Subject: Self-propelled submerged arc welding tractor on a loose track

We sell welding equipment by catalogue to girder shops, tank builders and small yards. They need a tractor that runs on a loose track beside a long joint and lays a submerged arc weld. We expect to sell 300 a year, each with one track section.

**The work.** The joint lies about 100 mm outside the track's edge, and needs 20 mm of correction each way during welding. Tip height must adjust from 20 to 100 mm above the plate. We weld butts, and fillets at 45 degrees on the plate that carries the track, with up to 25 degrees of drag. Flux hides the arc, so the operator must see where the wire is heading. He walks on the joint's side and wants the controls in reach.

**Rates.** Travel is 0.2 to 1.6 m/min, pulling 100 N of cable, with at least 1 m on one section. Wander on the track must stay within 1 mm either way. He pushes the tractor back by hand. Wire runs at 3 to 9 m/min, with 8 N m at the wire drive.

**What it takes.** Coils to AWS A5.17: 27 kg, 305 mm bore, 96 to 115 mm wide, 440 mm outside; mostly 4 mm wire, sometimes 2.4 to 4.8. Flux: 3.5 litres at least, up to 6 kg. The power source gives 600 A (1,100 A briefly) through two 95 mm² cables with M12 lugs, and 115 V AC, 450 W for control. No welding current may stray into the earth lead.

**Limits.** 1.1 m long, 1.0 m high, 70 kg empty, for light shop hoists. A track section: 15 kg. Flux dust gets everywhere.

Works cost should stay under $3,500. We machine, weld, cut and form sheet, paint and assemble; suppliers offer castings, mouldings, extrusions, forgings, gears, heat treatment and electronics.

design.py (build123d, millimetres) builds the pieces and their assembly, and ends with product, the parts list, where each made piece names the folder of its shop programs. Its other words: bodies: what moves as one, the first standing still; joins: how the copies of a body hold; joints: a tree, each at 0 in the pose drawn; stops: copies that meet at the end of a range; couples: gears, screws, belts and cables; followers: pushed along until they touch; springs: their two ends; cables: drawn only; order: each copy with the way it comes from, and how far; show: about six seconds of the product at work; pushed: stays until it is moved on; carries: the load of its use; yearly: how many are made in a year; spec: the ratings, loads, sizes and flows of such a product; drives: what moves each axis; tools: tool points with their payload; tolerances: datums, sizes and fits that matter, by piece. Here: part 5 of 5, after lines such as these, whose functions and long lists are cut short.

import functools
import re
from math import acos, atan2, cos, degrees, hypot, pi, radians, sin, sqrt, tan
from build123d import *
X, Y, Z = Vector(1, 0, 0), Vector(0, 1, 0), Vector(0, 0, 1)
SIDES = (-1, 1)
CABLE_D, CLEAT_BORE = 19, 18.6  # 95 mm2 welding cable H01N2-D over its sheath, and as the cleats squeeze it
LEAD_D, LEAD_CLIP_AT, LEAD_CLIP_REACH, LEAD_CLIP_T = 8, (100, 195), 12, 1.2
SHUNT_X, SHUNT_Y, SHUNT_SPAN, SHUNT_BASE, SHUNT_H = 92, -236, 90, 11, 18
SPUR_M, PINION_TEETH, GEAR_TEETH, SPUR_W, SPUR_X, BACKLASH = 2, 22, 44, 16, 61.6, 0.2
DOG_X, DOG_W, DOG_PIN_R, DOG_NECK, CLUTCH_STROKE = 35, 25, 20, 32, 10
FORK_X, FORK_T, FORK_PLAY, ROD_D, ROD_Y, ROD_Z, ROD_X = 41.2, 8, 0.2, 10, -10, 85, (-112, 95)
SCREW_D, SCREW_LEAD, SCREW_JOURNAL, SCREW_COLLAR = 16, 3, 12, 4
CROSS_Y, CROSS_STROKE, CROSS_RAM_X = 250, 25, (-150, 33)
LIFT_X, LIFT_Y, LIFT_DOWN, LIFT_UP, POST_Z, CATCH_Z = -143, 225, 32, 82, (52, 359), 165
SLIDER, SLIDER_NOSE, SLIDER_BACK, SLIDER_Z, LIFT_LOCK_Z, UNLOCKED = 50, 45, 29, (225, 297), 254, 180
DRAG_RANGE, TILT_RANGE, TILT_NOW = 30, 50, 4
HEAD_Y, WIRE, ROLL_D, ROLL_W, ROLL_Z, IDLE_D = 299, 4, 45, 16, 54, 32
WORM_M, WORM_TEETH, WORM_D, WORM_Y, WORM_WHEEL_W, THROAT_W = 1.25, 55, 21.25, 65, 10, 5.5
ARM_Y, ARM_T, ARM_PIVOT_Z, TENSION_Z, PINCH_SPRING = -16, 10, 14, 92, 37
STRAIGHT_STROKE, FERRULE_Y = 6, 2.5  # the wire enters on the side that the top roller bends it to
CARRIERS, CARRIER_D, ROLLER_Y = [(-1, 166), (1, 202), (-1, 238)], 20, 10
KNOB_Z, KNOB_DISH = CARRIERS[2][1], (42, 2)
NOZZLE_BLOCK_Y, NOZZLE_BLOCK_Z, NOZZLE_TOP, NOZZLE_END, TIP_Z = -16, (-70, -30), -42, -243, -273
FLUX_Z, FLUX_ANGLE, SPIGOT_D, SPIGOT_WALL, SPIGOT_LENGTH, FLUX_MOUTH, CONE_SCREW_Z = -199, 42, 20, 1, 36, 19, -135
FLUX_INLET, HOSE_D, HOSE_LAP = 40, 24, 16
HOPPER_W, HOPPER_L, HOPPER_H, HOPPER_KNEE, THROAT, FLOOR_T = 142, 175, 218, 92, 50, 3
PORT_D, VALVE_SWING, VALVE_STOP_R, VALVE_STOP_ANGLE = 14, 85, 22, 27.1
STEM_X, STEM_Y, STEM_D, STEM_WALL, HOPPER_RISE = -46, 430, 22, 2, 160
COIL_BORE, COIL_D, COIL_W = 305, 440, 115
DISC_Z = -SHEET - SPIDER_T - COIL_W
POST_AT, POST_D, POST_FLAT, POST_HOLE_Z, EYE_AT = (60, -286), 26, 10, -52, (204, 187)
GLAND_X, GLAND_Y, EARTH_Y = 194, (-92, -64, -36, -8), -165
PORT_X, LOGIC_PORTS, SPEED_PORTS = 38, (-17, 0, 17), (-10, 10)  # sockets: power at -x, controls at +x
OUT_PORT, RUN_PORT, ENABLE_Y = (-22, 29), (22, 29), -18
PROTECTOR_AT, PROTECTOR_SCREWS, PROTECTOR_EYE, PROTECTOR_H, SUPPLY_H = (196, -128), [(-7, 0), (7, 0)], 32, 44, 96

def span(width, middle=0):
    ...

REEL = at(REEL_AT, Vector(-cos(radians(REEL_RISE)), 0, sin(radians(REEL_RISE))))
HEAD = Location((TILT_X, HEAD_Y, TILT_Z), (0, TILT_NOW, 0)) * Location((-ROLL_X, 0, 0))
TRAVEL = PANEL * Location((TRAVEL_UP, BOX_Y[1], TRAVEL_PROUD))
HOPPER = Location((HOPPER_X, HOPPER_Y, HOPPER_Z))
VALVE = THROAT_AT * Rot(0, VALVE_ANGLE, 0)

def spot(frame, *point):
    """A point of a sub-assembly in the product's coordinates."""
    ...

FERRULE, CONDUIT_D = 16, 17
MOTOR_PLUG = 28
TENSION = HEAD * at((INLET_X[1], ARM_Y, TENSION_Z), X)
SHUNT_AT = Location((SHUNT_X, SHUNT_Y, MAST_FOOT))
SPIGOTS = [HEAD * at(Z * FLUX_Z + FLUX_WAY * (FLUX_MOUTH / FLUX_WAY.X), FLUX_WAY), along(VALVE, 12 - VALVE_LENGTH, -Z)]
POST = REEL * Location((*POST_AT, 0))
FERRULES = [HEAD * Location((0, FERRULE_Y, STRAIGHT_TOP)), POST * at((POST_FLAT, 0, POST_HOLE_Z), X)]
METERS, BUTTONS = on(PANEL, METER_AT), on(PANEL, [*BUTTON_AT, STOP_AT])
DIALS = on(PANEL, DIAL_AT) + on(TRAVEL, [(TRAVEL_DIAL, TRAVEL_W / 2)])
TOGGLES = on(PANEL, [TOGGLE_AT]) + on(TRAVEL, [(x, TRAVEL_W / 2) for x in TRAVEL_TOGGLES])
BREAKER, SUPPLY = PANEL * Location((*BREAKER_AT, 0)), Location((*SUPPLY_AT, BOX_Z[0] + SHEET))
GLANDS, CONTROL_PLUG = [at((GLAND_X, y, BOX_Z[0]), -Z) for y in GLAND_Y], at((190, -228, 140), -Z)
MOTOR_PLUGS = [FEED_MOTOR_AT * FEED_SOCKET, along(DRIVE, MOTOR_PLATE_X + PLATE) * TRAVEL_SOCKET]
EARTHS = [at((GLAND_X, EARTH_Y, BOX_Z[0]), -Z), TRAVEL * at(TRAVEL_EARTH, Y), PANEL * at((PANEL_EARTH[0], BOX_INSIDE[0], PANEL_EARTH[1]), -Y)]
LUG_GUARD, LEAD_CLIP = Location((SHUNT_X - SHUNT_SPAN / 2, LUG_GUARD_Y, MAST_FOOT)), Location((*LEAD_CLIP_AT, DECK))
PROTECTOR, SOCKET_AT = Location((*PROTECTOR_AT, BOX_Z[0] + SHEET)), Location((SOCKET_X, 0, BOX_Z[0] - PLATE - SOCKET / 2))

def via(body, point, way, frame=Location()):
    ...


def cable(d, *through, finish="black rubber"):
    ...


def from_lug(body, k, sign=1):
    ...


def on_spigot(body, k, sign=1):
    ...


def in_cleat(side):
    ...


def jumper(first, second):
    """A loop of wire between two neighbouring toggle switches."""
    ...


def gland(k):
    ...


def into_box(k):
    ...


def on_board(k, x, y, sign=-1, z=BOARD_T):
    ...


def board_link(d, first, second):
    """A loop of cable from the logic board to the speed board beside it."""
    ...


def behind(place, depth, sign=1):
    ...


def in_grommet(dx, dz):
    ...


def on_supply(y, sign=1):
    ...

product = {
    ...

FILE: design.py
    "stops": [
        {"joint": "cross seam", "at": -CROSS_STROKE, "between": ["Slide nut-1", "End washer-5"]}, {"joint": "cross seam", "at": CROSS_STROKE, "between": ["Slide nut-1", "Cross screw-1"]},
        {"joint": "lift", "at": -LIFT_DOWN, "between": ["Slide nut-2", "Lift screw-1"]}, {"joint": "lift", "at": LIFT_UP, "between": ["Slide nut-2", "End washer-6"]},
        {"joint": "clutch", "at": 0, "between": ["Clutch dog-1", "Gear clip-1"]}, {"joint": "clutch", "at": CLUTCH_STROKE + FORK_PLAY, "between": ["Stop sleeve-1", "Spine-1"]},
        *[{"joint": "drag tilt", "at": s * DRAG_RANGE, "between": ["Tilt stop screw-1", "Drag stub-1"]} for s in SIDES],
        *[{"joint": "side tilt", "at": s * TILT_RANGE - TILT_NOW, "between": ["Tilt stop screw-2", "Trunnion-1"]} for s in SIDES],
        {"joint": "hopper", "at": 0, "between": ["Hopper floor-1", "Hopper clamp-1"]}, {"joint": "hopper", "at": HOPPER_RISE, "between": ["Stem pin-1", "Hopper clamp-1"]},
        {"joint": "top roller", "at": STRAIGHT_STROKE, "between": ["Top roller pin-1", "Straightener body-1"]},
    ],
    "couples": [
        {"follows": "drive axle", "drive": "travel", "between": ["Drive wheel-1", "Rail-1"], "friction": True},
        *[{"follows": f"guide wheel {k}", "drive": "travel", "between": [f"Guide wheel-{k}", f"Rail-{k}"], "friction": True} for k in (1, 2)],
        {"follows": "pinion", "drive": "drive axle", "ratio": -GEAR_TEETH / PINION_TEETH, "between": ["Pinion-1", "Axle gear-1"]},  # only with the clutch in
        {"follows": "worm", "drive": "wire feed", "ratio": -WORM_TEETH, "between": ["Worm-1", "Worm wheel-1"]},
        {"follows": "cross seam", "drive": "cross handwheel", "ratio": -SCREW_LEAD / 360, "between": ["Slide nut-1", "Cross screw-1"]},
        {"follows": "lift", "drive": "lift handwheel", "ratio": SCREW_LEAD / 360, "between": ["Slide nut-2", "Lift screw-1"]},
    ],
    "followers": [
        {"joint": "dog", "between": ["Clutch dog-1", "Clutch fork-1"], "pushed": True},
        {"joint": "detent", "between": ["Detent ball-1", "Clutch rod-1"], "toward": -1},
        {"joint": "top roller", "between": ["Roller carrier-3", "Straightener knob-1"], "pushed": True},
    ],
    "springs": [{"copy": "Pinch spring-1", "from": ["head", list(TENSION.position)], "to": ["idle arm", list(spot(TENSION, 0, 0, PINCH_SPRING))]}],
    "drives": [  # there are no brakes: each worm locks itself
        {"joint": "travel", "by": ["Travel motor-1", "Travel motor shaft-1"], "rated": 200, "peak": 350, "speed": 30, "brake": True},
        {"joint": "wire feed", "by": ["Feed motor-1", "Feed motor shaft-1"], "rated": 8, "peak": 16, "speed": 432, "brake": True},
    ],
    "tools": [
        {"on": "Contact tip-1", "at": list(spot(HEAD, 0, 0, TIP_Z)), "payload_kg": 0},
        {"on": "Hopper floor-1", "at": list(spot(HOPPER, HOPPER_W / 2, HOPPER_L / 2, HOPPER_KNEE)), "payload_kg": 6},
        {"on": "Reel hub-1", "at": list(spot(REEL, 0, 0, DISC_Z + COIL_W / 2)), "payload_kg": 27},
    ],
    # Rails: 115 V AC 4 A from the power source, by the control plug and gland 1 to the breaker and the control supply; the earth core passes the protector to a stud in the box and on each panel;
    #   90 V DC 4.5 A from the supply through the logic board's stop relay to the speed and travel boards; 12 V DC 1 A from the supply to the logic board;
    #   electrode 600 A (1100 A for short), 25 to 45 V DC, by two 95 mm2 tails, the shunt and two 95 mm2 cables to the nozzle block; it returns by the power source's work lead.
    # Each board ramps its motor up, holds the set speed by armature voltage less the IR drop, and limits the current; each motor has a thermal cut-out.
    # Feed motor, 1.7 A (limit 3.1 A, fuse T2A): speed board, set by the current dial, through the wire up or down switch and gland 3. It runs while the start is latched or the inch button is held.
    # Travel motor, 0.6 A (limit 1 A, fuse T0.63A): travel board, set by the travel dial, through the on-off and direction switches and gland 4. The third switch runs it at once, or with the start.
    # Start and inch buttons go to the logic board, as do the latching stop and the earth lead protector in series; either drops the relay that feeds both motors, and then the contactor output.
    # Ammeter: the shunt's lead, by gland 2. Voltmeter: the same lead and the work core of the control cable. The voltage dial goes to the power source. There are no encoders or fans.
    # The meters are wired for a positive electrode, the feed suits a constant-voltage source only, and the boards have no dynamic braking
    "cables": [
        cable(CONDUIT_D, via("carriage", (0, 0, FERRULE - 2), Z, FERRULES[1]), via("carriage", (-43, -261, 688), (-0.25, 0.68, 0.69)), via("carriage", (-140, -5, 787), (-0.35, 0.93, 0)),
              via("head", (-208, 186, 722), (-0.28, 0.76, -0.58)), via("head", (0, 0, FERRULE - 2), -Z, FERRULES[0]), finish="#bdbbb0 plastic"),  # wire conduit
        cable(WIRE, via("carriage", (-100, -200, POST_HOLE_Z), (0.89, -0.45, 0), REEL), via("carriage", (0, 0, POST_HOLE_Z), X, POST), finish="copper"),  # wire from the coil
        cable(WIRE, via("head", (0, 0, FERRULE - 2), -Z, FERRULES[0]), via("carrier", (0, 0, KNOB_Z), (0, -0.08, -1), HEAD), via("head", (0, 0, CARRIERS[1][1]), -Z, HEAD), finish="copper"),  # wire over the top roller
        cable(HOSE_D, *on_spigot("hopper", 2), *on_spigot("head", 1, -1), finish="#d6d5cf rubber"),  # flux hose, cut to suit the set-up
        cable(CABLE_D, *from_lug("carriage", 3), via("carriage", (45, -100, 134), Y), *in_cleat(-1), via("carriage", (45, 410, 140), Y),
              via("carriage", (-100, 525, 185), (-0.94, 0, 0.34)), *from_lug("head", 1, -1)),
        cable(CABLE_D, *from_lug("carriage", 4), via("carriage", (47, -50, 156), Y), via("carriage", (50, 60, 158), Y), *in_cleat(1), via("carriage", (45, 395, 164), Y),
              via("carriage", (-90, 498, 203), (-0.94, 0, 0.34)), *from_lug("head", 2, -1)),
        *[cable(CABLE_D, *from_lug("carriage", k), *from_lug("carriage", k + 2, -1), finish="#e4dfe0 rubber") for k in (5, 6)],
        cable(10, gland(1), via("carriage", (188, -140, 440), (0, -0.5, -0.87)), via("carriage", (190, -224, 270), (0, -0.15, -1)), via("carriage", (0, 0, 0), Z, CONTROL_PLUG)),
        cable(9, gland(2), via("carriage", (180, -160, 260), (-0.1, -0.2, -1)), via("carriage", (SHUNT_SPAN / 2 + 8, 15, SHUNT_BASE + 9), -Y, SHUNT_AT)),
        cable(LEAD_D, gland(3), via("carriage", (170, -20, 380), (-0.25, 0.1, -0.96)), via("carriage", (128, 100, 195), (-0.25, 0.55, -0.8)),
              *[via("carriage", (-LEAD_CLIP_REACH, y, LEAD_D / 2 + LEAD_CLIP_T), Y, LEAD_CLIP) for y in span(12)], via("carriage", (80, 440, 150), Y),
              via("carriage", (-140, 560, 215), (-0.96, 0, 0.28)), via("head", (0, 0, MOTOR_PLUG), -Z, MOTOR_PLUGS[0])),
        cable(LEAD_D, gland(4), via("carriage", (150, 20, 380), (-0.25, 0.1, -0.96)), via("carriage", (0, 0, MOTOR_PLUG), -Z, MOTOR_PLUGS[1])),
        cable(4, into_box(1), via("carriage", (140, -130, 775), -X), via("carriage", (11, -4, -22), -X, BREAKER)),
        cable(4, via("carriage", (11, 4, -22), X, BREAKER), via("carriage", (112, -92, 785), X), on_supply(0, -1)),
        cable(3, into_box(1), via("carriage", (0, 0, PROTECTOR_EYE), -Y, PROTECTOR), behind(EARTHS[0], 16), finish="green and yellow plastic"),
        cable(3, via("carriage", (-8, 0, PROTECTOR_H), Z, PROTECTOR), via("carriage", (160, -172, 730), -X), behind(BUTTONS[2], 22)),
        cable(3, behind(EARTHS[0], 16, -1), *[via("carriage", (GLAND_X + 10, y, 722), Y) for y in (-125, -40)], in_grommet(0, -4.5), behind(EARTHS[1], 16), finish="green and yellow plastic"),
        cable(3, behind(EARTHS[0], 16, -1), via("carriage", (150, -158, 705), -X), behind(EARTHS[2], 16), finish="green and yellow plastic"),
        cable(3, behind(METERS[1], 28, -1), via("carriage", (140, -40, 764), X), via("carriage", (190, -70, 745), -Z), via("carriage", (0, 0, -7), Z, GLANDS[0])),
        cable(4, on_supply(25), on_board(0, -PORT_X, LOGIC_PORTS[2])), cable(4, on_supply(-25), on_board(0, -PORT_X, LOGIC_PORTS[1])),
        cable(4, into_box(1), via("carriage", (184, -130, 755), (-0.2, -0.4, 0.9)), on_board(0, -PORT_X, LOGIC_PORTS[0])),
        board_link(4, OUT_PORT, (-PORT_X, SPEED_PORTS[0])), board_link(3, RUN_PORT, (PORT_X, ENABLE_Y)),
        cable(4, into_box(3), via("carriage", (182, -35, 760), Z), behind(TOGGLES[0], 22)), cable(4, behind(TOGGLES[0], 22, -1), on_board(1, -PORT_X, SPEED_PORTS[1], z=22), on_board(1, -PORT_X, SPEED_PORTS[1])),
        cable(3, behind(DIALS[0], 16, -1), on_board(1, PORT_X, 0)), cable(3, behind(DIALS[1], 16, -1), via("carriage", (150, -60, 770), X), via("carriage", (190, -82, 745), -Z), via("carriage", (0, 0, -7), Z, GLANDS[0])),
        *[cable(3, behind(button, 22, -1), on_board(0, PORT_X, y)) for button, y in zip(BUTTONS, LOGIC_PORTS[::-1])],
        cable(3, into_box(2), via("carriage", (160, -50, 790), (-0.7, 0.2, 0.6)), behind(METERS[0], 28)),
        cable(3, behind(METERS[0], 28, -1), behind(METERS[1], 28)),
        cable(4, on_board(1, -PORT_X, SPEED_PORTS[0], 1), in_grommet(4, 0), on_board(2, -PORT_X, SPEED_PORTS[0])),
        cable(4, into_box(4), in_grommet(-4, 0), behind(TOGGLES[3], 22)),
        cable(3, on_board(0, *RUN_PORT, 1), on_board(0, *RUN_PORT, 1, 22), via("carriage", (150, -30, 775), (0, 0.8, -0.6)), in_grommet(0, 4.5), via("carriage", (-10, 16, -100), (0.9, 0, 0.4), TRAVEL), behind(TOGGLES[1], 22)),
        cable(3, behind(TOGGLES[1], 22, -1), on_board(2, PORT_X, ENABLE_Y)),
        jumper(TOGGLES[3], TOGGLES[2]), cable(3, behind(TOGGLES[2], 22, -1), on_board(2, -PORT_X, SPEED_PORTS[1])), cable(3, behind(DIALS[2], 16, -1), on_board(2, PORT_X, 0)),
    ],
    "carries": [{"on": ["Hopper floor-1"], "newtons": 60}],
    "show": [
        {"move": {"lift lock": UNLOCKED, "flux valve": VALVE_SWING}, "seconds": 0.3},
        {"move": {"travel": -300, "lift handwheel": 4800, "cross handwheel": 2400}, "seconds": 1},
        {"move": {"side tilt": -25, "drag tilt": 15, "current dial": -80, "voltage dial": -40, "travel dial": -60}, "seconds": 0.8},
        {"move": {"side tilt": -TILT_NOW, "drag tilt": 0, "lift handwheel": 0, "cross handwheel": 0}, "seconds": 1},
        {"move": {"lift lock": 0, "flux valve": 0}, "seconds": 0.3},
        {"move": {"travel": 350, "wire feed": -2160, "idle roll": 2160 * ROLL_D / IDLE_D, "reel": 220}, "seconds": 3.5, "steady": True},
    ],
    "spec": {
        "grams": 65000, "volts": 115, "watts": 450, "loads": [{"joint": "wire feed", "newton_metres": 8}],
        "flows": [{"of": "flux granules", "bar": 0, "in": list(spot(VALVE, 0, 0, -12)), "out": list(spot(SPIGOTS[1], 0, 0, SPIGOT_LENGTH - 4)), "open": {"flux valve": 0}, "shut": {"flux valve": VALVE_SWING}, "bore": PORT_D - 2}],
    },
}
